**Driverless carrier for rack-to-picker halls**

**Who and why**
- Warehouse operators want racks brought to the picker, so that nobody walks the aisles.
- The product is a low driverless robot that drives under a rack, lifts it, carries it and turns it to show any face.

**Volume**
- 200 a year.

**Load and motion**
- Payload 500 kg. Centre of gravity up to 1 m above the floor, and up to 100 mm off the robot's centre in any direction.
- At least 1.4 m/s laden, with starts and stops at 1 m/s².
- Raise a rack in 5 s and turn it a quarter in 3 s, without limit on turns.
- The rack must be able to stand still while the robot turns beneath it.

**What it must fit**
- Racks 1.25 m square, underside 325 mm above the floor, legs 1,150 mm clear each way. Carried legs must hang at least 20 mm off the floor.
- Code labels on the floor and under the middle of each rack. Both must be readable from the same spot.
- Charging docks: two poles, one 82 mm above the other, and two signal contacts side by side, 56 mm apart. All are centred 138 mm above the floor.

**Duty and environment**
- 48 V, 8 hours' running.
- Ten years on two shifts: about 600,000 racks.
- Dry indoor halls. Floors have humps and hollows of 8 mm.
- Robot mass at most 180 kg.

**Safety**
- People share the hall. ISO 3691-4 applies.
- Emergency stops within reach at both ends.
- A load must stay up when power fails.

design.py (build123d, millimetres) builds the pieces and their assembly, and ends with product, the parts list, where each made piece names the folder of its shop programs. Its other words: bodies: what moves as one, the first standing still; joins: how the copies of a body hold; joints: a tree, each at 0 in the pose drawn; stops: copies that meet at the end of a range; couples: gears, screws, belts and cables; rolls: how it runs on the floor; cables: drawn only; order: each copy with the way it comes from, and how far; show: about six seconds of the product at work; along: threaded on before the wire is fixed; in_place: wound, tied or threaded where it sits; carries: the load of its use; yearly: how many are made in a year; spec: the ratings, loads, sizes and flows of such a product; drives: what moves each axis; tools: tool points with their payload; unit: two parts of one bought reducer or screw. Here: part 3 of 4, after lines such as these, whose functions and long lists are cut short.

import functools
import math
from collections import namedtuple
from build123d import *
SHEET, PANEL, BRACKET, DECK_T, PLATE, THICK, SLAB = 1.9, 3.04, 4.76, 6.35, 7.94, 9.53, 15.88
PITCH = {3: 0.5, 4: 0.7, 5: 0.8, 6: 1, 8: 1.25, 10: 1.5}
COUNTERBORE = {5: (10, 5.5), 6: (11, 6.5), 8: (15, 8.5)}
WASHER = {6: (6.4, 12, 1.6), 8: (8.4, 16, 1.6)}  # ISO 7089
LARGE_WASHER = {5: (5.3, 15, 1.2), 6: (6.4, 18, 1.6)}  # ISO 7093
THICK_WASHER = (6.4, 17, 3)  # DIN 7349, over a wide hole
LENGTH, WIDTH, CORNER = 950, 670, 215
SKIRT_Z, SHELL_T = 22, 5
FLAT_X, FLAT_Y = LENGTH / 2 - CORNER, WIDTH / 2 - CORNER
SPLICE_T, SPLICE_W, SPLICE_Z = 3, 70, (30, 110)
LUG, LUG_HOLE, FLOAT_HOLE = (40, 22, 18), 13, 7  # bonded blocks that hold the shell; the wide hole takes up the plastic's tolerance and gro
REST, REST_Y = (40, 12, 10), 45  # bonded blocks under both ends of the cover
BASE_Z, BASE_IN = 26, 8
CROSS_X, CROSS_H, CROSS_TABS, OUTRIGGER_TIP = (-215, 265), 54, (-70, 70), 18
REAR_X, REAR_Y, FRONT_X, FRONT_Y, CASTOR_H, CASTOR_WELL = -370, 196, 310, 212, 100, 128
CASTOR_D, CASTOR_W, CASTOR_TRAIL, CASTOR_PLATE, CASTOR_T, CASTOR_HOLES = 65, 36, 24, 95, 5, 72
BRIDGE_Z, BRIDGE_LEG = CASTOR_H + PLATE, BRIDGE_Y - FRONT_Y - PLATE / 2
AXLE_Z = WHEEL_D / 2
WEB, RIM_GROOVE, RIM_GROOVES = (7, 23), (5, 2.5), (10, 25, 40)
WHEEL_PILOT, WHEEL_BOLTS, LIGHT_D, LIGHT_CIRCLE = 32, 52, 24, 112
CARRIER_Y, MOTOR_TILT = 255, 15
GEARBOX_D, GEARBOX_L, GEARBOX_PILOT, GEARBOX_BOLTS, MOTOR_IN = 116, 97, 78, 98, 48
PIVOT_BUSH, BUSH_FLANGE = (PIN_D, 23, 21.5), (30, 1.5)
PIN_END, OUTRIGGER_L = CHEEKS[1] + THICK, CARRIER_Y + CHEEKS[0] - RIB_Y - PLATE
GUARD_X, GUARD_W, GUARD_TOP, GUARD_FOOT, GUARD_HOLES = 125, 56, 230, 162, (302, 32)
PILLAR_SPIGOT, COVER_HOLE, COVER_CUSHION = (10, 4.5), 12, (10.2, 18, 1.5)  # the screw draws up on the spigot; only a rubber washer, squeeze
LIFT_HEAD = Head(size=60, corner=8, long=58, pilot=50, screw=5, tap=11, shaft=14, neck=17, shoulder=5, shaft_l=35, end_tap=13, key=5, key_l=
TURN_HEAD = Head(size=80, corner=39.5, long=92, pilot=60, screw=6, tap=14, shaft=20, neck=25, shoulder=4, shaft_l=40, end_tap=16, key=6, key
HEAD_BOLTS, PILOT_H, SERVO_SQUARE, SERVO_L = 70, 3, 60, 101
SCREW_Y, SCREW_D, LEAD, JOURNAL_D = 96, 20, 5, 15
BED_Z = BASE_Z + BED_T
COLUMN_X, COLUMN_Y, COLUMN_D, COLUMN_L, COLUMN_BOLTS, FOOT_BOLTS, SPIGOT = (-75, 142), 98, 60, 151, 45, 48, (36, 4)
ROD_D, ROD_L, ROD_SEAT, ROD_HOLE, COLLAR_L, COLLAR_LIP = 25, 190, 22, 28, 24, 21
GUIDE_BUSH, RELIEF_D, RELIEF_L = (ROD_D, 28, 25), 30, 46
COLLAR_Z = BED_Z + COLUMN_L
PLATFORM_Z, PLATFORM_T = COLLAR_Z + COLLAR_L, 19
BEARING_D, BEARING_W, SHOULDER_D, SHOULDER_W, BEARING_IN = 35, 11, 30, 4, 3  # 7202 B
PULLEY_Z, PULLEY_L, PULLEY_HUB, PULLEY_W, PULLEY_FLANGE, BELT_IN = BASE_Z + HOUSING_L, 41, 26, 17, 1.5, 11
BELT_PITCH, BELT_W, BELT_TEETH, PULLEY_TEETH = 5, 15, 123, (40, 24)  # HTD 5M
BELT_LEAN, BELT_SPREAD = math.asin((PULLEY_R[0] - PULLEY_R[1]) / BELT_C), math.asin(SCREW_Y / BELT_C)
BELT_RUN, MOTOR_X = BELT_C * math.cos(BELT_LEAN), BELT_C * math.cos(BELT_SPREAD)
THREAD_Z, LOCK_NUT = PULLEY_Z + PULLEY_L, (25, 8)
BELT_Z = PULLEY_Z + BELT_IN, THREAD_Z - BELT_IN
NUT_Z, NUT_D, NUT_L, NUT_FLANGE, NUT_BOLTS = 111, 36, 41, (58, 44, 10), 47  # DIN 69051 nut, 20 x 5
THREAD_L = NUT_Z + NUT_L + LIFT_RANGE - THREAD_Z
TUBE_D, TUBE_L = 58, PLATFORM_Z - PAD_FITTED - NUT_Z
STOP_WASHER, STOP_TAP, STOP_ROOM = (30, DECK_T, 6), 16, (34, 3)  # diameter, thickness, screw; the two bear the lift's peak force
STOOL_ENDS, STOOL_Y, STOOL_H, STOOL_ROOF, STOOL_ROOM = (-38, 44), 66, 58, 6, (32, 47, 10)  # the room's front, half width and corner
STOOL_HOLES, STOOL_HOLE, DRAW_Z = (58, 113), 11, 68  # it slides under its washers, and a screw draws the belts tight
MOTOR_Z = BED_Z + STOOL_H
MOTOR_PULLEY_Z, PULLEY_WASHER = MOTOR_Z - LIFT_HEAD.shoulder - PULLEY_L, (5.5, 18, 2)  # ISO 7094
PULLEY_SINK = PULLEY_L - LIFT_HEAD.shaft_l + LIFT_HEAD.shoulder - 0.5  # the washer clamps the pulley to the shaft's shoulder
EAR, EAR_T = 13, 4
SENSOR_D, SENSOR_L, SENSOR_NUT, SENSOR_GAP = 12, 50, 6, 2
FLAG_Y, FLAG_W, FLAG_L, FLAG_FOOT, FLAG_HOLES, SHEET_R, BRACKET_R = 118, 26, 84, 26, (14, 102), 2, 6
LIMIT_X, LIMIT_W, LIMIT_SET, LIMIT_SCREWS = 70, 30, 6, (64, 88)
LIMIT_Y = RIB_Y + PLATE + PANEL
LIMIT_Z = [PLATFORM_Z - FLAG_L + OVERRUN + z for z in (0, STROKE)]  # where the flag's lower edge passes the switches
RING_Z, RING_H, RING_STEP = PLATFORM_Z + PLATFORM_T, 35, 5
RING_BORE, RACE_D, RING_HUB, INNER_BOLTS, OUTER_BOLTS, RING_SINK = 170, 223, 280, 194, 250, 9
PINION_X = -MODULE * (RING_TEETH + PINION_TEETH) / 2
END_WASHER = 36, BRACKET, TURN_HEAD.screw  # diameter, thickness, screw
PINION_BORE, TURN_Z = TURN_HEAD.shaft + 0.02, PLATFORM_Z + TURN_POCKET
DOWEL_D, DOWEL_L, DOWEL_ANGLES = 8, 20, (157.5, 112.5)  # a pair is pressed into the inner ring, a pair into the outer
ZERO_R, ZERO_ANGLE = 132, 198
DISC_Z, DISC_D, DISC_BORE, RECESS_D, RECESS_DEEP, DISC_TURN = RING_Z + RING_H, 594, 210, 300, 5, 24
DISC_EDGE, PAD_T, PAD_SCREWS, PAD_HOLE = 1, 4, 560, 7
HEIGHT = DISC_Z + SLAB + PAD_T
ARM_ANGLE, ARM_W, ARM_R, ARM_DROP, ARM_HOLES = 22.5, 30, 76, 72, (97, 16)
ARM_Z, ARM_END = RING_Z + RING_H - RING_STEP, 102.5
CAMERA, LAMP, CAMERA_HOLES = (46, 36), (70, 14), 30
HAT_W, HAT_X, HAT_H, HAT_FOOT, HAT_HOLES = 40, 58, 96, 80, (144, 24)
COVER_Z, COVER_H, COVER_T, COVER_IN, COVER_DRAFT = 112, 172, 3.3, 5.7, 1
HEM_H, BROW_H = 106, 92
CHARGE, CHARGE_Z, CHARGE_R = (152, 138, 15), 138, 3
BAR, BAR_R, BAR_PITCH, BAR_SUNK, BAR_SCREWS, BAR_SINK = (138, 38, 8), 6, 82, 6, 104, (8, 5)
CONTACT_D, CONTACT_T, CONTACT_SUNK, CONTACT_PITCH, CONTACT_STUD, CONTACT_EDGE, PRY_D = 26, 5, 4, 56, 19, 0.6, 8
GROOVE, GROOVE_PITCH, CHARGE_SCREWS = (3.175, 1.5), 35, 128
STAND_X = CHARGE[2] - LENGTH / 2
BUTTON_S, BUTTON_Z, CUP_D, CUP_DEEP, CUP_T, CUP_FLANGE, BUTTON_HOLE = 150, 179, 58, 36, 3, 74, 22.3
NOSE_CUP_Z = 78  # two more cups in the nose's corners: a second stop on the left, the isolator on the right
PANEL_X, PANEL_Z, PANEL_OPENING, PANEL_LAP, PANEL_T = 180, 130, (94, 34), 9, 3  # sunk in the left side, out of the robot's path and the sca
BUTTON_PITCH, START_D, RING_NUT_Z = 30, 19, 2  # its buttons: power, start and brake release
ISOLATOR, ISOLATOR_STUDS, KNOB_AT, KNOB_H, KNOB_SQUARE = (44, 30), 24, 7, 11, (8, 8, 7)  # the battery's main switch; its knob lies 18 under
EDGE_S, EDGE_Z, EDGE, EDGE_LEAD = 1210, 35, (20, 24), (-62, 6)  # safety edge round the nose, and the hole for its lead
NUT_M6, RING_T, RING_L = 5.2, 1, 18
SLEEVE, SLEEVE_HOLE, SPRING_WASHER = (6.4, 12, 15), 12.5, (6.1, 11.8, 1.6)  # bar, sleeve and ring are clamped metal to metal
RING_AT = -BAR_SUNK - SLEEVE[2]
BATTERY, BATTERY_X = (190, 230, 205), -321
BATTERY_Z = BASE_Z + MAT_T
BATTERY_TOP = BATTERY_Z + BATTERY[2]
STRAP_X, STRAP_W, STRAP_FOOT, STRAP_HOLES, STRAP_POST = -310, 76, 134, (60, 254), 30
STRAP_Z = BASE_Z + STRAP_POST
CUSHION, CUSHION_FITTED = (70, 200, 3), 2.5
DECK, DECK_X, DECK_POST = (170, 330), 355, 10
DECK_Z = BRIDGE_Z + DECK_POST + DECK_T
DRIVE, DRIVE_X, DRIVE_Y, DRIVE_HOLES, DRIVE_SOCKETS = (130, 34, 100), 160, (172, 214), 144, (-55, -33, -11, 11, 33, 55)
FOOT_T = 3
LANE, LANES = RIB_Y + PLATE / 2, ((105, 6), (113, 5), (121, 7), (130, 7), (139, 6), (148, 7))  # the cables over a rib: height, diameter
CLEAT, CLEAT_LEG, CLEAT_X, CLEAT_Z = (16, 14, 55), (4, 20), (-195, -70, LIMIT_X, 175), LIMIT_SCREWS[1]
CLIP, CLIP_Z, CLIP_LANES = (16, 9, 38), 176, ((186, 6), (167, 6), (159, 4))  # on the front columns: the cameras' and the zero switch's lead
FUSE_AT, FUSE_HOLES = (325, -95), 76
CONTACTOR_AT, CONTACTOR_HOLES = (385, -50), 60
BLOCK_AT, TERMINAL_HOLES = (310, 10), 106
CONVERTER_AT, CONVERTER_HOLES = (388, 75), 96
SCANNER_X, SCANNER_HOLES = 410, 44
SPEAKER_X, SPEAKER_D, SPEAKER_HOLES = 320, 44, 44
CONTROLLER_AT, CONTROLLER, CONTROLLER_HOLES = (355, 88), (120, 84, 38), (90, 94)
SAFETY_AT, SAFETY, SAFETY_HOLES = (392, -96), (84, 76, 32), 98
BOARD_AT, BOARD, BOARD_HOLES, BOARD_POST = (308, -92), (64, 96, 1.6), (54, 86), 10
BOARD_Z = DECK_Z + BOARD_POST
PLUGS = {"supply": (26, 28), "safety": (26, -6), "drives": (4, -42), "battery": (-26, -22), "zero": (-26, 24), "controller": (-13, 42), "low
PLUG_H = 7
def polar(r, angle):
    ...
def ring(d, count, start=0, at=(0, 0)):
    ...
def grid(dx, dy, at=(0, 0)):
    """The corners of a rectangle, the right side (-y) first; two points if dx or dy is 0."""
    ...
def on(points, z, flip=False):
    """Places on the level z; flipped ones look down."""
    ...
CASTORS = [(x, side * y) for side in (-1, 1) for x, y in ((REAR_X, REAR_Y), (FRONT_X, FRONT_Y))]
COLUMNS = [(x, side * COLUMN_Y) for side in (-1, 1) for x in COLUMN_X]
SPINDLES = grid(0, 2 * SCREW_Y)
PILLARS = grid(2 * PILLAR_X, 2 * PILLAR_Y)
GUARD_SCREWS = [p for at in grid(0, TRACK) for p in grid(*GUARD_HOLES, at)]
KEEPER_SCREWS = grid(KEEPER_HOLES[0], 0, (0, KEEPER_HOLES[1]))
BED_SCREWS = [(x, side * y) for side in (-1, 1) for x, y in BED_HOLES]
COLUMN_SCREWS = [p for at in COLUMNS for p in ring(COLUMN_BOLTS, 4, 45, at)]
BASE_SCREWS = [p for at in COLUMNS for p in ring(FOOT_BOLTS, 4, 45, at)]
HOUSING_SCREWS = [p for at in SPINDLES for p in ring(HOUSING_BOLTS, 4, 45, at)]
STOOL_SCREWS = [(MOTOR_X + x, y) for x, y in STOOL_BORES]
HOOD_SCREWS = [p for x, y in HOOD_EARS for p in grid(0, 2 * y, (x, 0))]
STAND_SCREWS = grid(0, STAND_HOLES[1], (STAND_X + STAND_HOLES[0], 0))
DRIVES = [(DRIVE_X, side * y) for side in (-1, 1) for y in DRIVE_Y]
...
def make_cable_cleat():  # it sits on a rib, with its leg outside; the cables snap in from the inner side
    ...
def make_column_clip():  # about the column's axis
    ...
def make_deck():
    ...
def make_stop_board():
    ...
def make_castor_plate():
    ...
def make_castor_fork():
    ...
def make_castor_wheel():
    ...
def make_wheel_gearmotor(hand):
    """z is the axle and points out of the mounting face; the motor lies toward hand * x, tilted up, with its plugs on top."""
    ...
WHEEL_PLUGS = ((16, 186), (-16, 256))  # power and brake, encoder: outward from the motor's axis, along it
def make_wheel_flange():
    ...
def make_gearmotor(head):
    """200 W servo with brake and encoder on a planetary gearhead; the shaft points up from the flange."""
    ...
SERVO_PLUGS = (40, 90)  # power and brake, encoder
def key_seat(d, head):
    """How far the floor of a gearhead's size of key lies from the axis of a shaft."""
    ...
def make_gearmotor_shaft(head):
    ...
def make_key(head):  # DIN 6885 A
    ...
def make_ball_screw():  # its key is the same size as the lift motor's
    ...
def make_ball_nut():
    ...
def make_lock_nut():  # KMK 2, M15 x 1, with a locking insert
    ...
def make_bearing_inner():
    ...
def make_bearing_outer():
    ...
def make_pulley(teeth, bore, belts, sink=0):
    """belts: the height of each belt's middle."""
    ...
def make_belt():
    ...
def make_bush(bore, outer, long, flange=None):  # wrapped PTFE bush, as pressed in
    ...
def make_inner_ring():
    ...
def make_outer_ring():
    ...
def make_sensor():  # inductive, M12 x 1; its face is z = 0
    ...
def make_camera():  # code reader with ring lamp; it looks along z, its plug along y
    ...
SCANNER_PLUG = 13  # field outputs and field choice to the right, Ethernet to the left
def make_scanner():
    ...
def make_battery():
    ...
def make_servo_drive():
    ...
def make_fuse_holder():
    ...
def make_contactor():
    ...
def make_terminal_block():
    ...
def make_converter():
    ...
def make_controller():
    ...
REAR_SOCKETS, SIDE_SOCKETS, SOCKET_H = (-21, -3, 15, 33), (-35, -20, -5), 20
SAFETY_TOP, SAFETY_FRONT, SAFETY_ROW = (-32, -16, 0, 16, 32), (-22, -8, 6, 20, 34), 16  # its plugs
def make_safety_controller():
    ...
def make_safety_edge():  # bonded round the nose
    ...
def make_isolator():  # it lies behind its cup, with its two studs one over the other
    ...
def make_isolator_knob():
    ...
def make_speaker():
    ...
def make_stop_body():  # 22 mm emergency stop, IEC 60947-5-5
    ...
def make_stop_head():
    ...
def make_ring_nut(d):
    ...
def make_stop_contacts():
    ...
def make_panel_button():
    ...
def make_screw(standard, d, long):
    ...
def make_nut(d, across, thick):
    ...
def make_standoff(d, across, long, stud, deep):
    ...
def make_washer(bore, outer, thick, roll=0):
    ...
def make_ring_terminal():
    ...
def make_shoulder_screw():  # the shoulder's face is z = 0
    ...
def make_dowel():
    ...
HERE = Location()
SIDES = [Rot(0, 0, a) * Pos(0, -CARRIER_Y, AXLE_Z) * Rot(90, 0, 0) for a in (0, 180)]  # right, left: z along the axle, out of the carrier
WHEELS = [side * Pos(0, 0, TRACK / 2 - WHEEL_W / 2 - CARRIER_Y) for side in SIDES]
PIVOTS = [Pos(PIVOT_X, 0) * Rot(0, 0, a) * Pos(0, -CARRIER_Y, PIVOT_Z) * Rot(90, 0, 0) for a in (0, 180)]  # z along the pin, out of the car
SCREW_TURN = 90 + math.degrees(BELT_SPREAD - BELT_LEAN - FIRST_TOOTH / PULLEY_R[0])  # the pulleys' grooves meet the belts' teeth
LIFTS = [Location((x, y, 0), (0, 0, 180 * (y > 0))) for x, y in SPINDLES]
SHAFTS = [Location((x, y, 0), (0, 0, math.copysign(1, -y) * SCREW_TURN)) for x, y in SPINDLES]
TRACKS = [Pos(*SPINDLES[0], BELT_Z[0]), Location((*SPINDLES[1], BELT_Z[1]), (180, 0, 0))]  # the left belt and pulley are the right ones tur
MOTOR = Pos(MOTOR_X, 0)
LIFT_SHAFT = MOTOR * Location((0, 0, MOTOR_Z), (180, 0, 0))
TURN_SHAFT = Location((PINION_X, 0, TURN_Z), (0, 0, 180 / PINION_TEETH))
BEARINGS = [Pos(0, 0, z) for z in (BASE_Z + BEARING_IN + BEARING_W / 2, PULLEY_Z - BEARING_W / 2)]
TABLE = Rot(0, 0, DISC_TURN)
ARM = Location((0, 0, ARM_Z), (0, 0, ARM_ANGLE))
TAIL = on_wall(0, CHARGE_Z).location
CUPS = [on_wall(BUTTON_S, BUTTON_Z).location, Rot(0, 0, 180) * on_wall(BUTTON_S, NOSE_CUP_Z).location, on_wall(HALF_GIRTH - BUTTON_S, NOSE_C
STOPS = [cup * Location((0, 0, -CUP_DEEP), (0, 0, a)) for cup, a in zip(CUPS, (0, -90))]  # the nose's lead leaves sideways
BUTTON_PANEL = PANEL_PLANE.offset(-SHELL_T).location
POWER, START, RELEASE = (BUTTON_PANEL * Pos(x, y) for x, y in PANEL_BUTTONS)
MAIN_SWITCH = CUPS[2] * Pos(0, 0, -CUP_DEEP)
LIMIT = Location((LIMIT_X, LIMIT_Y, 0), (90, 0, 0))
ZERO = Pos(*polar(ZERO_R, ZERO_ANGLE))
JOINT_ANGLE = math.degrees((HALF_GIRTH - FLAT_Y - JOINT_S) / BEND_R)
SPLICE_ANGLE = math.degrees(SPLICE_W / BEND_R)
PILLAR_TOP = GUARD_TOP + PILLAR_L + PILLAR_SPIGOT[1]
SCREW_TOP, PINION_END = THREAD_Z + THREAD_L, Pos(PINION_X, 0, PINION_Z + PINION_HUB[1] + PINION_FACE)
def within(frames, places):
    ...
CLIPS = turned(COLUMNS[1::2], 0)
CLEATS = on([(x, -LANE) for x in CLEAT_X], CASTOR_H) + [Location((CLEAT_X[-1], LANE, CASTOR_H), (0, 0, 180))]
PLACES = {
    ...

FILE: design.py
    "Guide bush": within(on(COLUMNS, BED_Z), [Pos(0, 0, z) for z in (RELIEF_L, COLUMN_L - GUIDE_BUSH[2] - 1)]),
    "Guide rod": on(COLUMNS, COLLAR_Z + ROD_SEAT - ROD_L),
    "Rod collar": on(COLUMNS, COLLAR_Z),
    "Bearing housing": on(SPINDLES, BASE_Z),
    "Bearing outer ring": within(LIFTS, BEARINGS),
    "Bearing inner ring": within(LIFTS, BEARINGS),
    "Ball screw": within(SHAFTS, [Pos(0, 0, THREAD_Z)]),
    "Ball nut": within(LIFTS, [Pos(0, 0, NUT_Z)]),
    "Nut tube": within(LIFTS, [Pos(0, 0, NUT_Z)]),
    "Nut pad": within(LIFTS, [Pos(0, 0, NUT_Z + TUBE_L)]),
    "Tube screw": on(TUBE_SCREWS, NUT_Z + TUBE_L),
    "Lock nut": on(SPINDLES, BASE_Z + BEARING_IN),
    "Screw pulley": within(TRACKS, [Location((0, 0, -BELT_IN), (0, 0, SCREW_TURN))]),
    "Screw key": within(SHAFTS, [Location((key_seat(JOURNAL_D, LIFT_HEAD), 0, PULLEY_Z + PULLEY_L / 2), (0, 90, 0))]),
    "Motor pulley": [MOTOR * Pos(0, 0, MOTOR_PULLEY_Z)],
    "Pulley washer": [MOTOR * Location((0, 0, MOTOR_PULLEY_Z + PULLEY_SINK), (180, 0, 0))],
    "Motor key": [LIFT_SHAFT * Location((key_seat(LIFT_HEAD.shaft, LIFT_HEAD), 0, LIFT_HEAD.key_z), (0, 90, 0))],
    "Turn key": [TURN_SHAFT * Location((key_seat(TURN_HEAD.shaft, TURN_HEAD), 0, TURN_HEAD.key_z), (0, 90, 0))],
    "Belt": within(TRACKS, [Rot(0, 0, math.degrees(BELT_SPREAD))]),
    "Stop washer": on(SPINDLES, SCREW_TOP),
    "Belt hood": [Pos(0, 0, BED_Z)],
    "Foot washer": on(STAND_SCREWS, BASE_Z + BRACKET),
    "Motor stool": [MOTOR * Pos(0, 0, BED_Z)],
    "Stool washer": on(STOOL_SCREWS, MOTOR_Z),
    "Draw washer": [Location((CROSS_X[1] + PLATE / 2, 0, DRAW_Z), (0, 90, 0))],
    "Lift gearmotor": on([(MOTOR_X, 0)], MOTOR_Z, True),
    "Lift motor shaft": [LIFT_SHAFT],
    "Platform": [Pos(0, 0, PLATFORM_Z)],
    "Limit bracket": [LIMIT],
    "Limit flag": [Pos(LIMIT_X, FLAG_Y, PLATFORM_Z)],
    "Down switch": [LIMIT * Pos(0, LIMIT_Z[0], LIMIT_Y - FLAG_Y - SENSOR_GAP)],
    "Sensor": [LIMIT * Pos(0, LIMIT_Z[1], LIMIT_Y - FLAG_Y - SENSOR_GAP), ZERO * Pos(0, 0, RING_Z + RING_STEP - SENSOR_GAP)],
    "Sensor nut": [LIMIT * Pos(0, z, w) for w in (PANEL, -SENSOR_NUT) for z in LIMIT_Z] + [ZERO * Pos(0, 0, PLATFORM_Z - SENSOR_NUT)],
    "Turn gearmotor": [Pos(PINION_X, 0, TURN_Z)],
    "Turn motor shaft": [TURN_SHAFT],
    "Pinion": [TURN_SHAFT * Pos(0, 0, TURN_HEAD.shoulder)],
    "End washer": [PINION_END],
    "Pinion guard": [Pos(0, 0, RING_Z)],
    "Slewing inner ring": [Pos(0, 0, RING_Z)],
    "Slewing outer ring": [TABLE * Pos(0, 0, RING_Z)],
    "Dowel": on(INNER_DOWELS, RING_Z - DOWEL_L / 2) + within([TABLE], on(OUTER_DOWELS, DISC_Z - DOWEL_L / 2)),
    "Disc": [TABLE * Pos(0, 0, DISC_Z)],
    "Pad": [TABLE * Pos(0, 0, DISC_Z + SLAB)],
    "Camera arm": [ARM],
    "Camera bridge": [Pos(0, 0, BED_Z)],
    "Camera": [Location((0, 0, BED_Z + HAT_H), (0, 180, 0)), ARM * Pos(0, 0, -ARM_DROP)],
    "Battery mat": [Pos(BATTERY_X, 0, BASE_Z)],
    "Battery": [Pos(BATTERY_X, 0, BATTERY_Z)],
    "Strap standoff": on(STRAP_SCREWS, BASE_Z),
    "Battery strap": [Pos(STRAP_X, 0, STRAP_Z)],
    "Cushion": [Pos(STRAP_X, 0, BATTERY_TOP + CUSHION_FITTED - CUSHION[2])],
    "Cable cleat": CLEATS,
    "Column clip": CLIPS,
    "Servo drive": on(DRIVES, BASE_Z),
    "Fuse holder": on([FUSE_AT], BASE_Z),
    "Contactor": on([CONTACTOR_AT], BASE_Z),
    "Terminal block": [Location((*BLOCK_AT, BASE_Z), (0, 0, 90))],
    "Converter": on([CONVERTER_AT], BASE_Z),
    "Deck": [Pos(0, 0, DECK_Z)],
    "Deck standoff": on(DECK_POSTS, BRIDGE_Z),
    "Controller": on([CONTROLLER_AT], DECK_Z),
    "Safety controller": [Location((*SAFETY_AT, DECK_Z), (0, 0, 90))],
    "Scanner": [Pos(SCANNER_X, 0, DECK_Z)],
    "Speaker": [Pos(SPEAKER_X, 0, DECK_Z)],
    "Stop board": on([BOARD_AT], BOARD_Z),
    "Board standoff": on(BOARD_POSTS, DECK_Z),
    "Shell": [HERE],
    "Nose band": [HERE],
    "Splice": [Location((FLAT_X, side * FLAT_Y, SPLICE_Z[0]), (0, 0, side * JOINT_ANGLE - SPLICE_ANGLE / 2)) for side in (-1, 1)],
    "Lug": LUGS,
    "Lug washer": on(LUG_SCREWS, BASE_Z + LUG[2]),
    "Rest": [Location((end * (LENGTH / 2 - SHELL_T), y, z), (0, 0, -90 * end)) for end, z in ((-1, COVER_Z + HEM_H), (1, COVER_Z)) for y in (-REST_Y, REST_Y)],
    "Cover": [Pos(0, 0, COVER_Z)],
    "Window": [Pos(0, 0, COVER_Z)],
    "Cover pillar": on(PILLARS, GUARD_TOP),
    "Cover cushion": on(PILLARS, PILLAR_TOP - COVER_CUSHION[2]),
    "Cover washer": on(PILLARS, PILLAR_TOP),
    "Charging stand": [Pos(STAND_X, 0, BASE_Z)],
    "Charging plate": [TAIL],
    "Charging bar": within([TAIL], on(BAR_PLACES, BAR[2] - BAR_SUNK)),
    "Signal contact": within([TAIL], on(CONTACT_PLACES, -CONTACT_SUNK)),
    "Terminal sleeve": within([TAIL], on(BAR_PLACES, RING_AT)),
    "Terminal washer": within([TAIL], on(BAR_PLACES, RING_AT - RING_T, True)),
    "Terminal nut": within([TAIL], on(BAR_PLACES, RING_AT - RING_T - SPRING_WASHER[2], True)),
    "Ring terminal": [TAIL * Location((0, y, RING_AT), (0, 180, 0)) for _, y in BAR_PLACES],
    "Contact nut": within([TAIL], on(CONTACT_PLACES, -CHARGE[2], True)),
    "Button cup": CUPS,
    "Stop button body": STOPS,
    "Stop button head": STOPS,
    "Stop button nut": within(STOPS, [Pos(0, 0, RING_NUT_Z - CUP_T)]),
    "Stop button contacts": STOPS,
    "Button panel": [BUTTON_PANEL],
    "Start button": [START],
    "Start button nut": [START * Pos(0, 0, RING_NUT_Z - PANEL_T)],
    "Power button": [POWER],
    "Power button nut": [POWER * Pos(0, 0, RING_NUT_Z - PANEL_T)],
    "Release button": [RELEASE],
    "Release button nut": [RELEASE * Pos(0, 0, RING_NUT_Z - PANEL_T)],
    "Isolator": [MAIN_SWITCH * Pos(0, 0, -CUP_T)],
    "Isolator nut": [MAIN_SWITCH * Pos(0, 0, RING_NUT_Z + 6)],
    "Isolator knob": [MAIN_SWITCH * Pos(0, 0, KNOB_AT)],
    "Safety edge": [HERE],
}
SCREWS = {  # standard, diameter, length, places. All are locked: by medium threadlocker, or by a nylon patch where they pass plastics or rubber
    "Castor screw": ("ISO4762", 8, 14, on([p for at in CASTORS for p in grid(CASTOR_HOLES, CASTOR_HOLES, at)], CASTOR_H - CASTOR_T, True)),
    "Pin screw": ("ISO4762", 8, 20, within(PIVOTS, [Pos(0, 0, PIN_END + BRACKET)])),
    "Keeper screw": ("ISO4762", 6, 14, within(PIVOTS, on(KEEPER_SCREWS, PIN_END + BRACKET))),
    "Gearbox screw": ("ISO4762", 8, 25, within(SIDES, on(GEARBOX_SCREWS, 0))),
    "Wheel screw": ("ISO4762", 8, 30, within(WHEELS, on(ring(WHEEL_BOLTS, 6), WEB[1] + WASHER[8][2]))),
    "Bed screw": ("ISO4762", 8, 25, on(BED_SCREWS, BED_Z)),
    "Base screw": ("ISO4762", 6, 25, on(BASE_SCREWS, BASE_Z + COUNTERBORE[6][1], True)),
    "Housing screw": ("ISO4762", 5, 16, on(HOUSING_SCREWS, PULLEY_Z - COUNTERBORE[5][1])),
    "Nut screw": ("ISO7380", 6, 20, within(LIFTS, on(NUT_SCREWS, NUT_Z - NUT_FLANGE[2], True))),
    "Collar screw": ("ISO4762", 8, 20, on(COLUMN_SCREWS, RING_Z - COUNTERBORE[8][1])),
    "Stop screw": ("ISO10642", STOP_WASHER[2], 20, on(SPINDLES, SCREW_TOP + STOP_WASHER[1])),
    "Washer screw": ("ISO10642", END_WASHER[2], 20, [PINION_END * Pos(0, 0, END_WASHER[1])]),
    "Hood screw": ("ISO7380", 5, 12, on(HOOD_SCREWS, BED_Z + EAR_T) + on(NIP_SCREWS, RING_Z + EAR_T)),
    "Clip screw": ("ISO7380", 5, 16, within(CLIPS, [Location((0, -COLUMN_D / 2 - CLIP[1], CLIP_Z), (90, 0, 0))])),
    "Lift motor screw": ("ISO7380", LIFT_HEAD.screw, 16, on(ring(HEAD_BOLTS, 4, 45, (MOTOR_X, 0)), MOTOR_Z - STOOL_ROOF, True)),
    "Pulley screw": ("ISO4762", LIFT_HEAD.screw, 12, [PLACES["Pulley washer"][0] * Pos(0, 0, PULLEY_WASHER[2])]),
    "Stool screw": ("ISO4762", 6, 75, on(STOOL_SCREWS, MOTOR_Z + THICK_WASHER[2])),
    "Draw screw": ("ISO4762", 6, 35, [PLACES["Draw washer"][0] * Pos(0, 0, THICK_WASHER[2])]),
    "Foot screw": ("ISO4762", 6, 14, on(STAND_SCREWS, BASE_Z + BRACKET + WASHER[6][2])),
    "Turn motor screw": ("ISO10642", TURN_HEAD.screw, 25, on(TURN_SCREWS, RING_Z)),
    "Ring screw": ("ISO4762", 8, 35, on(ring(INNER_BOLTS, 8), ARM_Z - RING_SINK)),
    "Disc screw": ("ISO10642", 8, 25, within([TABLE], on(ring(OUTER_BOLTS, 8), DISC_Z + SLAB - RECESS_DEEP))),
    "Pad screw": ("ISO10642", 4, 12, within([TABLE], on(ring(PAD_SCREWS, 6), HEIGHT - 0.5))),
    "Flag screw": ("ISO7380", 4, 8, on(FLAG_SCREWS, PLATFORM_Z - SHEET, True)),
    "Arm screw": ("ISO7380", 4, 12, within([ARM], on(ARM_SCREWS, BRACKET) + on(grid(CAMERA_HOLES, 0), -ARM_DROP - BRACKET, True))),
    "Bridge screw": ("ISO7380", 4, 8, on(grid(*HAT_HOLES), BED_Z + SHEET) + on(grid(CAMERA_HOLES, 0), BED_Z + HAT_H + SHEET)),
    "Limit screw": ("ISO7380", 5, 10, within([LIMIT], on([(0, z) for z in LIMIT_SCREWS], 0, True))),
    "Cleat screw": ("ISO7380", 5, 10, within(CLEATS, [Location((0, -PLATE / 2 - CLEAT_LEG[0], CLEAT_Z - CASTOR_H), (90, 0, 0))])),
    "Guard screw": ("ISO7380", 6, 12, on(GUARD_SCREWS, BASE_Z + BRACKET)),
    "Unit screw": ("ISO4762", 5, 10, on(UNIT_SCREWS, BASE_Z + FOOT_T) + on(SAFETY_SCREWS, DECK_Z + FOOT_T)),
    "Strap screw": ("ISO4762", 5, 10, on(STRAP_SCREWS, STRAP_Z + SHEET)),
    "Deck screw": ("ISO4762", 5, 14, on(DECK_POSTS, DECK_Z)),
    "Controller screw": ("ISO7380", 4, 10, on(DECK_M4, DECK_Z + FOOT_T)),
    "Scanner screw": ("ISO7380", 4, 12, on(SCANNER_SCREWS, DECK_Z - DECK_T, True)),
    "Board screw": ("ISO7380", 3, 6, on(BOARD_POSTS, BOARD_Z + BOARD[2])),
    "Lug screw": ("ISO4762", 5, 25, on(LUG_SCREWS, BASE_Z + LUG[2] + LARGE_WASHER[5][2])),
    "Pillar screw": ("ISO4762", 6, 16, on(PILLARS, GUARD_TOP - BRACKET, True)),
    "Cover screw": ("ISO7380", 6, 12, on(PILLARS, PILLAR_TOP + LARGE_WASHER[6][2])),

    "Plate screw": ("ISO4762", 5, 16, within([TAIL], on(grid(CHARGE_SCREWS, 0), -CHARGE[2] - BRACKET, True))),
    "Bar screw": ("ISO4762", 4, 12, within([TAIL], on(grid(BAR_SCREWS, BAR_PITCH), BAR[2] - BAR_SUNK - BAR_SINK[1]))),
    "Terminal screw": ("ISO10642", 6, 35, within([TAIL], on(BAR_PLACES, BAR[2] - BAR_SUNK))),
    "Knob screw": ("ISO10642", 3, 12, [MAIN_SWITCH * Pos(0, 0, KNOB_AT + KNOB_H)]),
}
PLACES |= {name: row[3] for name, row in SCREWS.items()}


def copies(name, piece):
    return [place * piece for place in PLACES[name]]


def screws(name):
    return copies(name, make_screw(*SCREWS[name][:3]))


# ---------------------------------------------------------------- harness


def lead(d, colour, *corners):
    """A cable along straight runs, bent at 3.3 diameters. A corner is (x, y, z), or (x, y, z, body) where it isn't on the frame."""
    points, bodies = [Vector(*c[:3]) for c in corners], [(*c[3:], "frame")[0] for c in corners]
    ways = [(b - a).normalized() for a, b in zip(points, points[1:])]
    through = [(bodies[0], points[0], ways[0])]
    for body, p, a, b in zip(bodies[1:], points[1:], ways, ways[1:]):
        back = 3.3 * d * math.tan(math.radians(a.get_angle(b)) / 2)
        through += [(body, p - a * back, a), (body, p + b * back, b)] if back > 1 else [(body, p, a)]
    through.append((bodies[-1], points[-1], ways[-1]))
    return {"d": d, "finish": f"{colour} rubber", "through": [[body, [round(v, 2) for v in p], [round(v, 3) for v in way]] for body, p, way in through]}


def socket(drive, k, z):
    """The last two corners of a cable that drops from the height z into a drive's socket."""
    x, y = DRIVES[drive][0] + DRIVE_SOCKETS[k], DRIVES[drive][1]
    return (x, y, z), (x, y, BASE_Z + DRIVE[2] + 8)


def plug(name, z):
    """The same for a plug on the stop board."""
    x, y = BOARD_AT[0] + PLUGS[name][0], BOARD_AT[1] + PLUGS[name][1]
    return (x, y, z), (x, y, BOARD_Z + BOARD[2] + PLUG_H)


def clipped(side, k):
    """A cable's straight run through a column's clip."""
    z, d = CLIP_LANES[k]
    return [(COLUMN_X[1] + x, side * (COLUMN_Y - COLUMN_D / 2 - d / 2), z) for x in (-30, 0, 25)]


def safety(k, z):
    """The same for a plug on top of the safety controller."""
    x, y = SAFETY_AT[0] - SAFETY_ROW, SAFETY_AT[1] + SAFETY_TOP[k]
    return (x, y, z), (x, y, DECK_Z + SAFETY[2] + 8)


def nose(k, z):
    """The last three corners of a cable that rises from the height z in the nose, into a plug on the safety controller's front."""
    y = SAFETY_AT[1] + SAFETY_FRONT[k]
    return (RISER_X, y, z), (RISER_X, y, SOCKET_Z), (SAFETY_AT[0] + SAFETY[1] / 2 + 5, y, SOCKET_Z)


def stud(k, run):
    """The two corners at the isolator's lower or upper stud; the cable runs toward the middle of the nose."""
    return [tuple((MAIN_SWITCH * Pos(5 + u, (k - 0.5) * ISOLATOR_STUDS, -CUP_T - ISOLATOR[1] - 5)).position) for u in (run, 0)]


def from_panel(button, y, x):
    """A button's lead: inward to y, over the left castor bridge, and under the deck along x."""
    at = (button * Pos(0, 0, -28)).position
    return tuple(at), (at.X, y, at.Z), (250, y, UNDER_Z + 3), (x - 62, y, UNDER_Z + 3), (x, y - 70, UNDER_Z)


def wheel_plug(side, k, run):
    """The two corners at a wheel motor's plug; the cable runs along the motor's back."""
    out, along = WHEEL_PLUGS[k]
    spots = [Vector(*polar(s, 180 - MOTOR_TILT)) + polar(48, 90 - MOTOR_TILT) for s in (along - 14 - run, along - 14)]
    return [(p.X, side * (CARRIER_Y - THICK - MOTOR_IN + out), AXLE_Z + p.Y, "left rocker" if side > 0 else "right rocker") for p in spots]


TURN_DRIVE, RIGHT_DRIVE, LIFT_DRIVE, LEFT_DRIVE = range(4)
ENCODER, WINDING, BUS_A, BUS_B, SUPPLY, SPEED = range(6)
PLUG_Y, RISER_X, UNDER_Z = SERVO_SQUARE / 2 + 14, 452, 110  # the servos' plugs; where leads rise past the deck's front edge, and pass under it
PACK_Z, SOCKET_Z, PAD_Z = BATTERY_TOP + 8, DECK_Z + SOCKET_H, BASE_Z + 24
LIFT_PLUG_Z, TURN_PLUG_Z = [MOTOR_Z + LIFT_HEAD.long + z for z in SERVO_PLUGS], [TURN_Z - TURN_HEAD.long - z for z in SERVO_PLUGS]
TAIL_LEAD, NOSE_LEAD = [(at * Pos(0, -19, -39)).position for at in STOPS]
ZERO_AT, CAMERA_OUT = ZERO.position, [(ARM * Pos(0, r, CAMERA[1] / 2 - ARM_DROP)).position for r in (31, 56)]
STOP_Z, CAN_Z, MINUS_Z, PLUS_Z, GREEN_Z, ORANGE_Z = [z for z, d in LANES]
BARS_Z, RING_X = [CHARGE_Z + y for _, y in BAR_PLACES], 2.8 - RING_AT - LENGTH / 2
LIMIT_END = FLAG_Y + SENSOR_GAP + SENSOR_L

CABLES = [
    # 48 V
    lead(7, "red", (-239, -80, PACK_Z), (-239, -LANE, PACK_Z), (-239, -LANE, PLUS_Z), (200, -LANE, PLUS_Z), (232, -122, PLUS_Z), (268, -122, 100), (330, -108, 100), *stud(1, 27)),
    lead(7, "black", (-251, -80, PACK_Z), (-251, -LANE, PACK_Z), (-251, -LANE, MINUS_Z), (194, -LANE, MINUS_Z), (214, -126, 119), (246, -118, 92), (281, -112, 88), (281, -90, 58), (297, -60, 41), (299, -36, 41)),
    lead(7, "red", *stud(0, 36)[::-1], (350, -95, 58)),
    lead(7, "red", (305, -95, 62), (305, -95, 88), (385, -95, 83), (385, -67, 83)),
    lead(7, "red", (385, -33, 83), (385, -8, 83), (310, -8, 83), (310, -8, PAD_Z)),
    lead(8, "grey", (303, -26, PAD_Z), (303, -26, 92), (288, -76, 92), (222, -86, 92), (222, -86, 165), *socket(TURN_DRIVE, SUPPLY, 165)),
    lead(8, "grey", (317, -26, PAD_Z), (317, -26, 105), (298, -84, 105), (238, -100, 105), (238, -100, 177), *socket(RIGHT_DRIVE, SUPPLY, 177)),
    lead(8, "grey", (303, 46, PAD_Z), (303, 46, 92), (286, 92, 92), (222, 96, 92), (222, 96, 165), *socket(LIFT_DRIVE, SUPPLY, 165)),
    lead(8, "grey", (317, 46, PAD_Z), (317, 46, 105), (300, 100, 105), (238, 108, 105), (238, 108, 177), *socket(LEFT_DRIVE, SUPPLY, 177)),
    lead(3, "red", (305, -90, 57), (305, -76, 57), (345, -66, 57), (345, -20, 57), (372, 20, 38), (372, 45, 38)),
    lead(3, "black", (327, 20, 38), (360, 20, 38), (360, 45, 38)),
    # charging
    lead(6, "red", (RING_X, RING_L, BARS_Z[1]), (RING_X, 35, BARS_Z[1]), (-445, 78, BARS_Z[1]), (-445, 78, PACK_Z), (-412, 78, PACK_Z)),
    lead(6, "black", (RING_X, RING_L, BARS_Z[0]), (RING_X, 35, BARS_Z[0]), (-445, 90, BARS_Z[0]), (-445, 90, PACK_Z), (-412, 90, PACK_Z)),
    lead(3, "white", (-452, 28, CHARGE_Z), (-436, 28, CHARGE_Z), (-436, 69, CHARGE_Z), (-436, 69, PACK_Z), (-412, 69, PACK_Z)),
    lead(3, "white", (-452, -28, CHARGE_Z), (-428, -28, CHARGE_Z), (-428, 100, CHARGE_Z), (-428, 100, PACK_Z), (-412, 100, PACK_Z)),
    # motors with their brakes, and encoders
    *[lead(9, "orange", *wheel_plug(side, 0, 30)[::-1], (-45, side * 213.5, 208), (40, side * 214, 196), *socket(drive, WINDING, 196)) for side, drive in ((-1, RIGHT_DRIVE), (1, LEFT_DRIVE))],
    *[lead(6, "green", *wheel_plug(side, 1, 60)[::-1], (-60, side * 185, 215), (30, side * 200, 180), *socket(drive, ENCODER, 175)) for side, drive in ((-1, RIGHT_DRIVE), (1, LEFT_DRIVE))],
    lead(7, "orange", (MOTOR_X, PLUG_Y, LIFT_PLUG_Z[0]), (MOTOR_X, 125, LIFT_PLUG_Z[0]), (180, 172, LIFT_PLUG_Z[0]), *socket(LIFT_DRIVE, WINDING, LIFT_PLUG_Z[0])),
    lead(6, "green", (MOTOR_X, PLUG_Y, LIFT_PLUG_Z[1]), (MOTOR_X, 90, LIFT_PLUG_Z[1]), (190, 172, 212), *socket(LIFT_DRIVE, ENCODER, 212)),
    lead(7, "orange", (PINION_X, -PLUG_Y, TURN_PLUG_Z[0], "lift"), (PINION_X, -100, TURN_PLUG_Z[0], "lift"), (PINION_X, -116, 158, "lift"), (-110, -LANE, ORANGE_Z), (-50, -LANE, ORANGE_Z), (10, -LANE, 184), (90, -LANE, 184), *socket(TURN_DRIVE, WINDING, 184)),
    lead(6, "green", (PINION_X, -PLUG_Y, TURN_PLUG_Z[1], "lift"), (PINION_X, -112, TURN_PLUG_Z[1], "lift"), (-118, -129, GREEN_Z), (-90, -LANE, GREEN_Z), (-40, -LANE, GREEN_Z), (15, -LANE, 166), (75, -LANE, 166), *socket(TURN_DRIVE, ENCODER, 166)),
    # CAN, safe torque off and the brakes' supply, from drive to drive; the battery's CAN
    lead(5, "violet", *plug("drives", 163)[::-1], (312, -170, 163), (255, -190, 194), *socket(RIGHT_DRIVE, BUS_B, 194)),
    lead(5, "violet", *socket(RIGHT_DRIVE, BUS_A, 156)[::-1], *socket(TURN_DRIVE, BUS_A, 156)),
    lead(5, "violet", *socket(TURN_DRIVE, BUS_B, 188)[::-1], (200, -120, 188), (248, -70, 188), (248, 70, 188), (190, 125, 188), *socket(LIFT_DRIVE, BUS_B, 188)),
    lead(5, "violet", *socket(LIFT_DRIVE, BUS_A, 156)[::-1], *socket(LEFT_DRIVE, BUS_A, 156)),
    lead(5, "violet", (-258, -10, PACK_Z), (-278, -10, PACK_Z), (-278, -LANE, PACK_Z), (-278, -LANE, CAN_Z), (238, -LANE, CAN_Z), (244, -LANE, 160), *plug("battery", 160)),
    # 24 V
    lead(4, "grey", (418, 45, 38), (418, 18, 38), (450, -24, 45), (450, -24, 100), (450, -37, 125), (450, -37, 159), (344, -37, 159), *plug("supply", 159)),
    lead(4, "grey", (360, 105, 38), (360, 124, 38), (280, 124, 38), (280, 124, 90), (256, 124, 95), (256, 121, SOCKET_Z), (290, 121, SOCKET_Z)),
    lead(4, "grey", *from_panel(POWER, 255, CONVERTER_AT[0]), (*CONVERTER_AT, UNDER_Z), (*CONVERTER_AT, 58)),
    # the safety controller: both stop buttons, the safety edge, start and brake release, the contactor's coil and mirror contact
    lead(6, "yellow", tuple(TAIL_LEAD), (TAIL_LEAD.X, TAIL_LEAD.Y, 125), (-345, -130, 125), (-290, -LANE, STOP_Z), (249, -LANE, STOP_Z), (256, -LANE - 8, 186), *safety(1, 186)),
    lead(4, "yellow", tuple(NOSE_LEAD), (NOSE_LEAD.X + 4, 92, NOSE_CUP_Z), (424, 40, UNDER_Z), (424, SAFETY_AT[1] + SAFETY_FRONT[2], UNDER_Z), *nose(2, UNDER_Z)),
    lead(4, "yellow", (LENGTH / 2 + 1, EDGE_LEAD[0], EDGE_Z), *nose(4, EDGE_Z)),
    *[lead(4, "yellow", *from_panel(button, y, x), (x, SAFETY_AT[1] + SAFETY_FRONT[k], UNDER_Z), *nose(k, UNDER_Z)) for k, (button, y, x) in enumerate(((START, 263, 402), (RELEASE, 271, 414)))],
    lead(4, "yellow", (CONTACTOR_AT[0], -73, 45), (CONTACTOR_AT[0], -88, 45), (420, -88, 45), *nose(3, 56)),
    # safe speed and direction: the sin/cos tracks of each wheel's safety encoder, fed through by its drive
    lead(5, "yellow", *socket(RIGHT_DRIVE, SPEED, 204)[::-1], (300, -170, 204), *safety(0, 204)),
    lead(5, "yellow", *socket(LEFT_DRIVE, SPEED, 200)[::-1], (265, 170, 200), (265, SAFETY_AT[1] + SAFETY_TOP[3], 200), *safety(3, 200)),
    # the scanner's two field outputs, and four pairs that choose its field
    lead(6, "yellow", (372, -SCANNER_PLUG, DECK_Z + 36), (350, -SCANNER_PLUG, DECK_Z + 36), (350, -36, 186), *safety(4, 186)),
    # to the stop board: supply, the down switch's two channels, CAN, quick stop, safe torque off, the brakes' 24 V, free wheel
    lead(6, "yellow", *safety(2, 186)[::-1], *plug("safety", 186)),
    # controller, cameras and sensors
    lead(5, "grey", *plug("controller", 161)[::-1], (333, 8, 161), (335, 28, SOCKET_Z), (335, 41, SOCKET_Z)),
    lead(5, "blue", (372, SCANNER_PLUG, DECK_Z + 36), (352, SCANNER_PLUG, DECK_Z + 36), (350, 34, SOCKET_Z), (350, 41, SOCKET_Z)),
    lead(3, "black", (SPEAKER_X, 14, SOCKET_Z), (SPEAKER_X, 41, SOCKET_Z)),
    lead(6, "blue", (0, 31, 122), (0, 52, 122), (50, 52, 122), *clipped(1, 1), (195, 65, 167), (250, 67, SOCKET_Z), (290, 67, SOCKET_Z)),
    lead(6, "blue", *[(*p, "lift") for p in CAMERA_OUT], (CAMERA_OUT[1].X, CAMERA_OUT[1].Y, 155, "lift"), (40, 52, 155), *clipped(1, 0), (215, 75, 172), (260, 85, SOCKET_Z), (290, 85, SOCKET_Z)),
    lead(4, "black", (ZERO_AT.X, ZERO_AT.Y, RING_Z + RING_STEP - SENSOR_GAP - SENSOR_L, "lift"), (ZERO_AT.X, ZERO_AT.Y, 160, "lift"), (0, -52, 150), *clipped(-1, 2), (190, -64, 164), (250, -68, 164), *plug("zero", 164)),
    lead(4, "black", (LIMIT_X, LIMIT_END, LIMIT_Z[0]), (LIMIT_X, 185, LIMIT_Z[0]), (LIMIT_X, 185, 165), (92, 146, 160), (125, LANE, GREEN_Z), (255, LANE, GREEN_Z), (280, LANE, 171), (312, LANE, 171), *plug("low", 171)),
    lead(4, "black", (LIMIT_X, LIMIT_END, LIMIT_Z[1]), (LIMIT_X, 185, LIMIT_Z[1]), (98, 185, LIMIT_Z[1]), (98, 146, 180), (135, LANE, ORANGE_Z), (250, LANE, ORANGE_Z), (278, 146, 178), (324, 146, 171), *plug("high", 171)),
]

if __name__ == "__main__":
    assembly = Compound(children=[
        *copies("Base plate", make_base_plate()),  # Base plate
        *copies("Rib", make_rib()),  # Rib
        *copies("Cross rib", make_cross_rib()),  # Cross rib
        *copies("Outrigger", make_outrigger()),  # Outrigger
        *copies("Pivot cheek", make_pivot_cheek()),  # Pivot cheek
        *copies("Castor bridge", make_castor_bridge()),  # Castor bridge
        *copies("Castor plate", make_castor_plate()),  # Castor plate
        *copies("Castor fork", make_castor_fork()),  # Castor fork
        *copies("Castor wheel", make_castor_wheel()),  # Castor wheel
        *copies("Dust guard", make_dust_guard()),  # Dust guard
        *copies("Carrier", make_carrier()),  # Carrier
        *copies("Castor seat", make_castor_seat()),  # Castor seat
        *copies("Pivot boss", make_pivot_boss()),  # Pivot boss
        *copies("Pivot bush", make_bush(*PIVOT_BUSH, BUSH_FLANGE)),  # Pivot bush
        *copies("Pivot pin", make_pivot_pin()),  # Pivot pin
        *copies("Pin keeper", make_pin_keeper()),  # Pin keeper
        *copies("Right gearmotor", make_wheel_gearmotor(-1)),  # Right gearmotor
        *copies("Left gearmotor", make_wheel_gearmotor(1)),  # Left gearmotor
        *copies("Right output flange", make_wheel_flange()),  # Right output flange
        *copies("Left output flange", make_wheel_flange()),  # Left output flange
        *copies("Wheel hub", make_wheel_hub()),  # Wheel hub
        *copies("Tyre", make_tyre()),  # Tyre
        *copies("Wheel washer", make_washer(*WASHER[8])),  # Wheel washer
        *copies("Lift base", make_lift_base()),  # Lift base
        *copies("Guide column", make_guide_column()),  # Guide column
        *copies("Guide bush", make_bush(*GUIDE_BUSH)),  # Guide bush
        *copies("Guide rod", make_guide_rod()),  # Guide rod
        *copies("Rod collar", make_rod_collar()),  # Rod collar
        *copies("Bearing housing", make_bearing_housing()),  # Bearing housing
        *copies("Bearing outer ring", make_bearing_outer()),  # Bearing outer ring
        *copies("Bearing inner ring", make_bearing_inner()),  # Bearing inner ring
        *copies("Ball screw", make_ball_screw()),  # Ball screw
        *copies("Ball nut", make_ball_nut()),  # Ball nut
        *copies("Nut tube", make_nut_tube()),  # Nut tube
        *copies("Nut pad", make_nut_pad()),  # Nut pad
        *copies("Tube screw", make_shoulder_screw()),  # Tube screw
        *copies("Lock nut", make_lock_nut()),  # Lock nut
        *copies("Screw pulley", make_pulley(PULLEY_TEETH[0], JOURNAL_D, [BELT_IN])),  # Screw pulley
        *copies("Screw key", make_key(LIFT_HEAD)),  # Screw key
        *copies("Motor pulley", make_pulley(PULLEY_TEETH[1], LIFT_HEAD.shaft, [z - MOTOR_PULLEY_Z for z in BELT_Z], PULLEY_SINK)),  # Motor pulley
        *copies("Pulley washer", make_washer(*PULLEY_WASHER)),  # Pulley washer
        *copies("Motor key", make_key(LIFT_HEAD)),  # Motor key
        *copies("Turn key", make_key(TURN_HEAD)),  # Turn key
        *copies("Belt", make_belt()),  # Belt
        *copies("Stop washer", make_stop_washer()),  # Stop washer
        *copies("Belt hood", make_belt_hood()),  # Belt hood
        *copies("Foot washer", make_washer(*WASHER[6])),  # Foot washer
        *copies("Motor stool", make_motor_stool()),  # Motor stool
        *copies("Stool washer", make_washer(*THICK_WASHER)),  # Stool washer
        *copies("Draw washer", make_washer(*THICK_WASHER)),  # Draw washer
        *copies("Lift gearmotor", make_gearmotor(LIFT_HEAD)),  # Lift gearmotor
        *copies("Lift motor shaft", make_gearmotor_shaft(LIFT_HEAD)),  # Lift motor shaft
        *copies("Platform", make_platform()),  # Platform
        *copies("Limit bracket", make_limit_bracket()),  # Limit bracket
        *copies("Limit flag", make_limit_flag()),  # Limit flag
        *copies("Down switch", make_sensor()),  # Down switch
        *copies("Sensor", make_sensor()),  # Sensor
        *copies("Sensor nut", make_nut(SENSOR_D, 18, SENSOR_NUT)),  # Sensor nut
        *copies("Turn gearmotor", make_gearmotor(TURN_HEAD)),  # Turn gearmotor
        *copies("Turn motor shaft", make_gearmotor_shaft(TURN_HEAD)),  # Turn motor shaft
        *copies("Pinion", make_pinion()),  # Pinion
        *copies("End washer", make_end_washer()),  # End washer
        *copies("Pinion guard", make_pinion_guard()),  # Pinion guard
        *copies("Slewing inner ring", make_inner_ring()),  # Slewing inner ring
        *copies("Slewing outer ring", make_outer_ring()),  # Slewing outer ring
        *copies("Dowel", make_dowel()),  # Dowel
        *copies("Disc", make_disc()),  # Disc
        *copies("Pad", make_pad()),  # Pad
        *copies("Camera arm", make_camera_arm()),  # Camera arm
        *copies("Camera bridge", make_camera_bridge()),  # Camera bridge
        *copies("Camera", make_camera()),  # Camera
        *copies("Battery mat", make_battery_mat()),  # Battery mat
        *copies("Battery", make_battery()),  # Battery
        *copies("Strap standoff", make_standoff(5, 8, STRAP_POST, 8, 10)),  # Strap standoff
        *copies("Battery strap", make_battery_strap()),  # Battery strap
        *copies("Cushion", make_cushion()),  # Cushion
        *copies("Cable cleat", make_cable_cleat()),  # Cable cleat
        *copies("Column clip", make_column_clip()),  # Column clip
        *copies("Servo drive", make_servo_drive()),  # Servo drive
        *copies("Fuse holder", make_fuse_holder()),  # Fuse holder
        *copies("Contactor", make_contactor()),  # Contactor
        *copies("Terminal block", make_terminal_block()),  # Terminal block
        *copies("Converter", make_converter()),  # Converter
        *copies("Deck", make_deck()),  # Deck
        *copies("Deck standoff", make_standoff(5, 8, DECK_POST, 8, 8.5)),  # Deck standoff
        *copies("Controller", make_controller()),  # Controller
        *copies("Safety controller", make_safety_controller()),  # Safety controller
        *copies("Scanner", make_scanner()),  # Scanner
        *copies("Speaker", make_speaker()),  # Speaker
        *copies("Stop board", make_stop_board()),  # Stop board
        *copies("Board standoff", make_standoff(3, 5.5, BOARD_POST, 6, 6)),  # Board standoff
        *copies("Shell", make_shell()),  # Shell
        *copies("Nose band", make_nose_band()),  # Nose band
        *copies("Splice", make_splice()),  # Splice
        *copies("Lug", make_lug()),  # Lug
        *copies("Lug washer", make_washer(*LARGE_WASHER[5], 0.24)),  # Lug washer
        *copies("Rest", make_rest()),  # Rest
        *copies("Cover", make_cover()),  # Cover
        *copies("Window", make_window()),  # Window
        *copies("Cover pillar", make_cover_pillar()),  # Cover pillar
        *copies("Cover cushion", make_washer(*COVER_CUSHION)),  # Cover cushion
        *copies("Cover washer", make_washer(*LARGE_WASHER[6], 0.32)),  # Cover washer
        *copies("Charging stand", make_charging_stand()),  # Charging stand
        *copies("Charging plate", make_charging_plate()),  # Charging plate
        *copies("Charging bar", make_charging_bar()),  # Charging bar
        *copies("Signal contact", make_signal_contact()),  # Signal contact
        *copies("Terminal sleeve", make_washer(*SLEEVE)),  # Terminal sleeve
        *copies("Terminal washer", make_washer(*SPRING_WASHER)),  # Terminal washer
        *copies("Terminal nut", make_nut(6, 10, NUT_M6)),  # Terminal nut
        *copies("Ring terminal", make_ring_terminal()),  # Ring terminal
        *copies("Contact nut", make_nut(5, 8, 4.7)),  # Contact nut
        *copies("Button cup", make_button_cup()),  # Button cup
        *copies("Stop button body", make_stop_body()),  # Stop button body
        *copies("Stop button head", make_stop_head()),  # Stop button head
        *copies("Stop button nut", make_ring_nut(22)),  # Stop button nut
        *copies("Stop button contacts", make_stop_contacts()),  # Stop button contacts
        *copies("Button panel", make_button_panel()),  # Button panel
        *copies("Start button", make_panel_button()),  # Start button
        *copies("Start button nut", make_ring_nut(START_D)),  # Start button nut
        *copies("Power button", make_panel_button()),  # Power button
        *copies("Power button nut", make_ring_nut(START_D)),  # Power button nut
        *copies("Release button", make_panel_button()),  # Release button
        *copies("Release button nut", make_ring_nut(START_D)),  # Release button nut
        *copies("Isolator", make_isolator()),  # Isolator
        *copies("Isolator nut", make_ring_nut(22)),  # Isolator nut
        *copies("Isolator knob", make_isolator_knob()),  # Isolator knob
        *copies("Safety edge", make_safety_edge()),  # Safety edge
        *screws("Castor screw"),  # Castor screw
        *screws("Pin screw"),  # Pin screw
        *screws("Keeper screw"),  # Keeper screw
        *screws("Gearbox screw"),  # Gearbox screw
        *screws("Wheel screw"),  # Wheel screw
        *screws("Bed screw"),  # Bed screw
        *screws("Base screw"),  # Base screw
        *screws("Housing screw"),  # Housing screw
        *screws("Nut screw"),  # Nut screw
        *screws("Collar screw"),  # Collar screw
        *screws("Stop screw"),  # Stop screw
        *screws("Washer screw"),  # Washer screw
        *screws("Hood screw"),  # Hood screw
        *screws("Clip screw"),  # Clip screw
        *screws("Lift motor screw"),  # Lift motor screw
        *screws("Pulley screw"),  # Pulley screw
        *screws("Stool screw"),  # Stool screw
        *screws("Draw screw"),  # Draw screw
        *screws("Foot screw"),  # Foot screw
        *screws("Turn motor screw"),  # Turn motor screw
        *screws("Ring screw"),  # Ring screw
        *screws("Disc screw"),  # Disc screw
        *screws("Pad screw"),  # Pad screw
        *screws("Flag screw"),  # Flag screw
        *screws("Arm screw"),  # Arm screw
        *screws("Bridge screw"),  # Bridge screw
        *screws("Limit screw"),  # Limit screw
        *screws("Cleat screw"),  # Cleat screw
        *screws("Guard screw"),  # Guard screw
        *screws("Unit screw"),  # Unit screw
        *screws("Strap screw"),  # Strap screw
        *screws("Deck screw"),  # Deck screw
        *screws("Controller screw"),  # Controller screw
        *screws("Scanner screw"),  # Scanner screw
        *screws("Board screw"),  # Board screw
        *screws("Lug screw"),  # Lug screw
        *screws("Pillar screw"),  # Pillar screw
        *screws("Cover screw"),  # Cover screw
        *screws("Plate screw"),  # Plate screw
        *screws("Bar screw"),  # Bar screw
        *screws("Terminal screw"),  # Terminal screw
        *screws("Knob screw"),  # Knob screw
    ])


def every(*names):
    return [f"{name}-{k + 1}" for name in names for k in range(len(PLACES[name]))]


def share(k, parts, *names):
    """The k-th of so many equal shares of each name's copies."""
    return [copy for name in names for n in [len(PLACES[name]) // parts] for copy in every(name)[k * n : (k + 1) * n]]


def made(name, material, finish, **more):
    return {name: {"folder": name.lower().replace(" ", "_"), "material": material, "finish": finish, **more}}


def bought(name, what, material, finish, grams, *threads, **more):
    listed = {"threads": [t for some in threads for t in some]} if threads else {}
    return {name: {"bought": what, "material": material, "finish": finish, "grams": grams, **listed, **more}}


def thread(d, points, z0, z1, male=False, pitch=None):
    return [{"male": male, "d": d, "pitch": pitch or PITCH[d], "from": [x, y, z0], "to": [x, y, z1]} for x, y in points]


def put(names, way=(0, 0, 1), travel=300):
    return {"put": [names] if isinstance(names, str) else names, "from": list(way), "travel": travel}


def group(name, first, *steps):
    return {"group": name, "steps": [{"put": [first] if isinstance(first, str) else first}, *steps]}


def hinge(name, parent, at, axis, **more):
    return {"name": name, "type": "hinge", "on": parent, "moves": name, "at": list(at), "axis": list(axis), **more}


def bushed(name, holder, bushes):
    return group(name, holder, put(bushes[0], BELOW, 100), put(bushes[1], ABOVE, 30))


def drive_unit(k):
    hand, out, back = HANDS[k], (0, 2 * k - 1, 0), (0, 1 - 2 * k, 0)
    return [
        group(f"{hand} wheel", f"Wheel hub-{k + 1}", {"put": [f"Tyre-{k + 1}"], "in_place": "poured"}),  # the hub lies in the tyre's mould
        group(
            f"{hand} drive", f"Carrier-{k + 1}",
            put(f"Pivot boss-{k + 1}", out, 50), put(f"Castor seat-{k + 1}", BEHIND, 120), put(f"Pivot bush-{2 * k + 1}", back, 30), put(f"Pivot bush-{2 * k + 2}", out, 30),
            put([f"{hand.title()} gearmotor-1", f"{hand.title()} output flange-1"], back, 60), put(share(k, 2, "Gearbox screw"), out, 30),
            put(f"@{hand} wheel", out, 60), put(share(k, 2, "Wheel washer"), out, 60), put(share(k, 2, "Wheel screw"), out, 60),
            put(share(2 * k, 4, "Castor plate", "Castor fork", "Castor wheel"), BELOW, 110), put(share(2 * k, 4, "Castor screw"), BELOW, 100),
        ),
        put(f"@{hand} drive"),
        group(f"{hand} pin", f"Pivot pin-{k + 1}", put(f"Pin keeper-{k + 1}", out, 20), put(f"Pin screw-{k + 1}", out, 30)),
        put(f"@{hand} pin", out, 100),
        put(share(k, 2, "Keeper screw"), out, 30),
        group(f"{hand} guard", f"Dust guard-{k + 1}", put(share(k, 2, "Cover pillar")), put(share(k, 2, "Pillar screw"), BELOW, 30)),
        put(f"@{hand} guard"),
    ]


def stop_button(k):
    out = CUPS_OUT[k]
    return [put(share(k, 2, "Stop button body", "Stop button head"), out, 70), put(f"Stop button nut-{k + 1}", -out, 30), put(f"Stop button contacts-{k + 1}", -out, 30)]


def spindle(k):
    """A ball screw with its nut, tube and pulley, and the housing that it stands in."""
    n, bearings = k + 1, [[f"Bearing {which} ring-{2 * k + j}" for which in ("outer", "inner")] for j in (1, 2)]
    return [
        group(f"housing {n}", f"Bearing housing-{n}", put(bearings[0], BELOW, 30), put(bearings[1], ABOVE, 30)),
        group(
            f"screw {n}", [f"Ball screw-{n}", f"Ball nut-{n}"],
            put(f"Stop washer-{n}"), put(f"Stop screw-{n}"), put(f"Nut tube-{n}"), put(share(k, 2, "Nut screw"), BELOW, 100), put(f"Nut pad-{n}"),
            put(f"Screw key-{n}", (*polar(1, (1 - 2 * k) * SCREW_TURN), 0), 30), put(f"Screw pulley-{n}", BELOW, 90),
        ),
    ]


AXIS = [(0, 0)]
ABOVE, BELOW, AHEAD, BEHIND, LEFT, RIGHT = (0, 0, 1), (0, 0, -1), (1, 0, 0), (-1, 0, 0), (0, 1, 0), (0, -1, 0)
CUPS_OUT = [Plane(cup).z_dir for cup in CUPS]
HANDS, ENDS = ("right", "left"), ("tail", "nose")
STEEL, ALLOY, SOFT_ALLOY = "mild steel S235", "aluminium 6061-T6", "aluminium 5052-H32"
FRAME_PAINT, WHITE = "#26282b paint", "#ececef paint"
CASTOR = "swivel castor, low AGV type, top plate 95 x 95, 65 x 36 polyurethane, 250 kg"
WHEEL_MOTOR = "servo gearmotor 48 V 750 W 3000 rpm with sin/cos safety encoder (PL d) and 24 V holding brake (500 J in an emergency), right-angle gearbox 20:1, wheel flange on taper bearings, 600 kg, IP54, {} hand"
SERVO = "servo gearmotor 48 V 200 W 3000 rpm with encoder and 24 V brake, "
LIFT_SERVO, TURN_SERVO = SERVO + "size 60 planetary gearhead 10:1", SERVO + "size 80 planetary gearhead 50:1, output on taper bearings for 3 kN radial"
BALL_SCREW = f"ball screw and nut 20 x 5, thread {THREAD_L} long, 15.2 kN, ends machined to drawing"
BEARING = "angular contact ball bearing 7202 B-2RS, 15 x 35 x 11"
SLEWING = "slewing ring, four-point ball, sealed, bore 170, 120 hardened teeth module 2.5"
STOP_BUTTON = "emergency stop button 22 mm, 40 mm head on a collar, twist release, 2 NC"
POWER_BUTTON = "panel push button 19 mm, latching, 60 V 1 A, 1 NO"
START_BUTTON = "panel push button 19 mm, 24 V 2 A, 1 NO"
MAIN_ISOLATOR = "battery isolator, rotary, panel mount 22 mm, 60 V 100 A, lockable knob"
BUSH_STRIP = "mild steel strip with sintered bronze and PTFE lining"
HEAVY_WASHER = "heavy washer DIN 7349 M6, 6.4 x 17 x 3"

product = {
    "name": "Low-profile lifting AGV",
    "yearly": 200,
    "pieces": {
        **made("Shell", "ABS", WHITE),
        **made("Nose band", "ABS", WHITE),
        **made("Splice", "ABS", "white plastic"),
        **made("Lug", "ABS", "white plastic"),
        **made("Rest", "ABS", "white plastic"),
        **made("Cover", "ABS", "#c01c28 paint"),
        **made("Window", "acrylic", "#25282a plastic"),
        **made("Button cup", "ABS", "#c4c4c6 plastic"),
        **made("Button panel", "ABS", "black plastic"),
        **made("Charging plate", "phenolic laminate", "#24804c plastic"),
        **made("Charging bar", "brass C360", "blackened brass"),  # bars and contacts are plated with black nickel, which conducts
        **made("Signal contact", "brass C360", "blackened brass", threads=thread(5, AXIS, -CONTACT_STUD, -3, True)),
        **made("Charging stand", STEEL, "zinc steel"),
        **made("Base plate", STEEL, FRAME_PAINT),
        **made("Rib", STEEL, FRAME_PAINT),
        **made("Cross rib", STEEL, FRAME_PAINT),
        **made("Outrigger", STEEL, FRAME_PAINT),
        **made("Pivot cheek", STEEL, FRAME_PAINT),
        **made("Castor bridge", STEEL, FRAME_PAINT),
        **made("Carrier", STEEL, FRAME_PAINT),
        **made("Castor seat", STEEL, FRAME_PAINT),
        **made("Pivot boss", STEEL, FRAME_PAINT),
        **made("Pivot pin", "hardened shaft steel", "ground steel"),
        **made("Pin keeper", STEEL, "zinc steel"),
        **made("Dust guard", SOFT_ALLOY, "aluminium"),
        **made("Cover pillar", ALLOY, "aluminium"),
        **made("Wheel hub", ALLOY, "aluminium"),
        **made("Tyre", "TPU", "#3a3a3a plastic"),
        **made("Lift base", ALLOY, "aluminium"),
        **made("Guide column", ALLOY, "aluminium"),
        **made("Guide rod", "hardened shaft steel", "ground steel"),
        **made("Rod collar", "alloy steel 42CrMo4", "blackened steel"),
        **made("Bearing housing", "steel C45", "blackened steel"),
        **made("Nut tube", ALLOY, "aluminium"),
        **made("Nut pad", "rubber NBR", "black rubber"),
        **made("End washer", STEEL, "zinc steel"),
        **made("Stop washer", STEEL, "zinc steel"),
        **made("Belt hood", "ABS", "black plastic"),
        **made("Pinion guard", "PA12", "black plastic"),
        **made("Motor stool", ALLOY, "aluminium"),
        **made("Platform", ALLOY, "black anodised", threads=thread(SENSOR_D, [polar(ZERO_R, ZERO_ANGLE)], 0, PLATFORM_T, pitch=1)),
        **made("Limit bracket", SOFT_ALLOY, "aluminium"),
        **made("Limit flag", STEEL, "zinc steel"),
        **made("Pinion", "alloy steel 42CrMo4", "steel"),
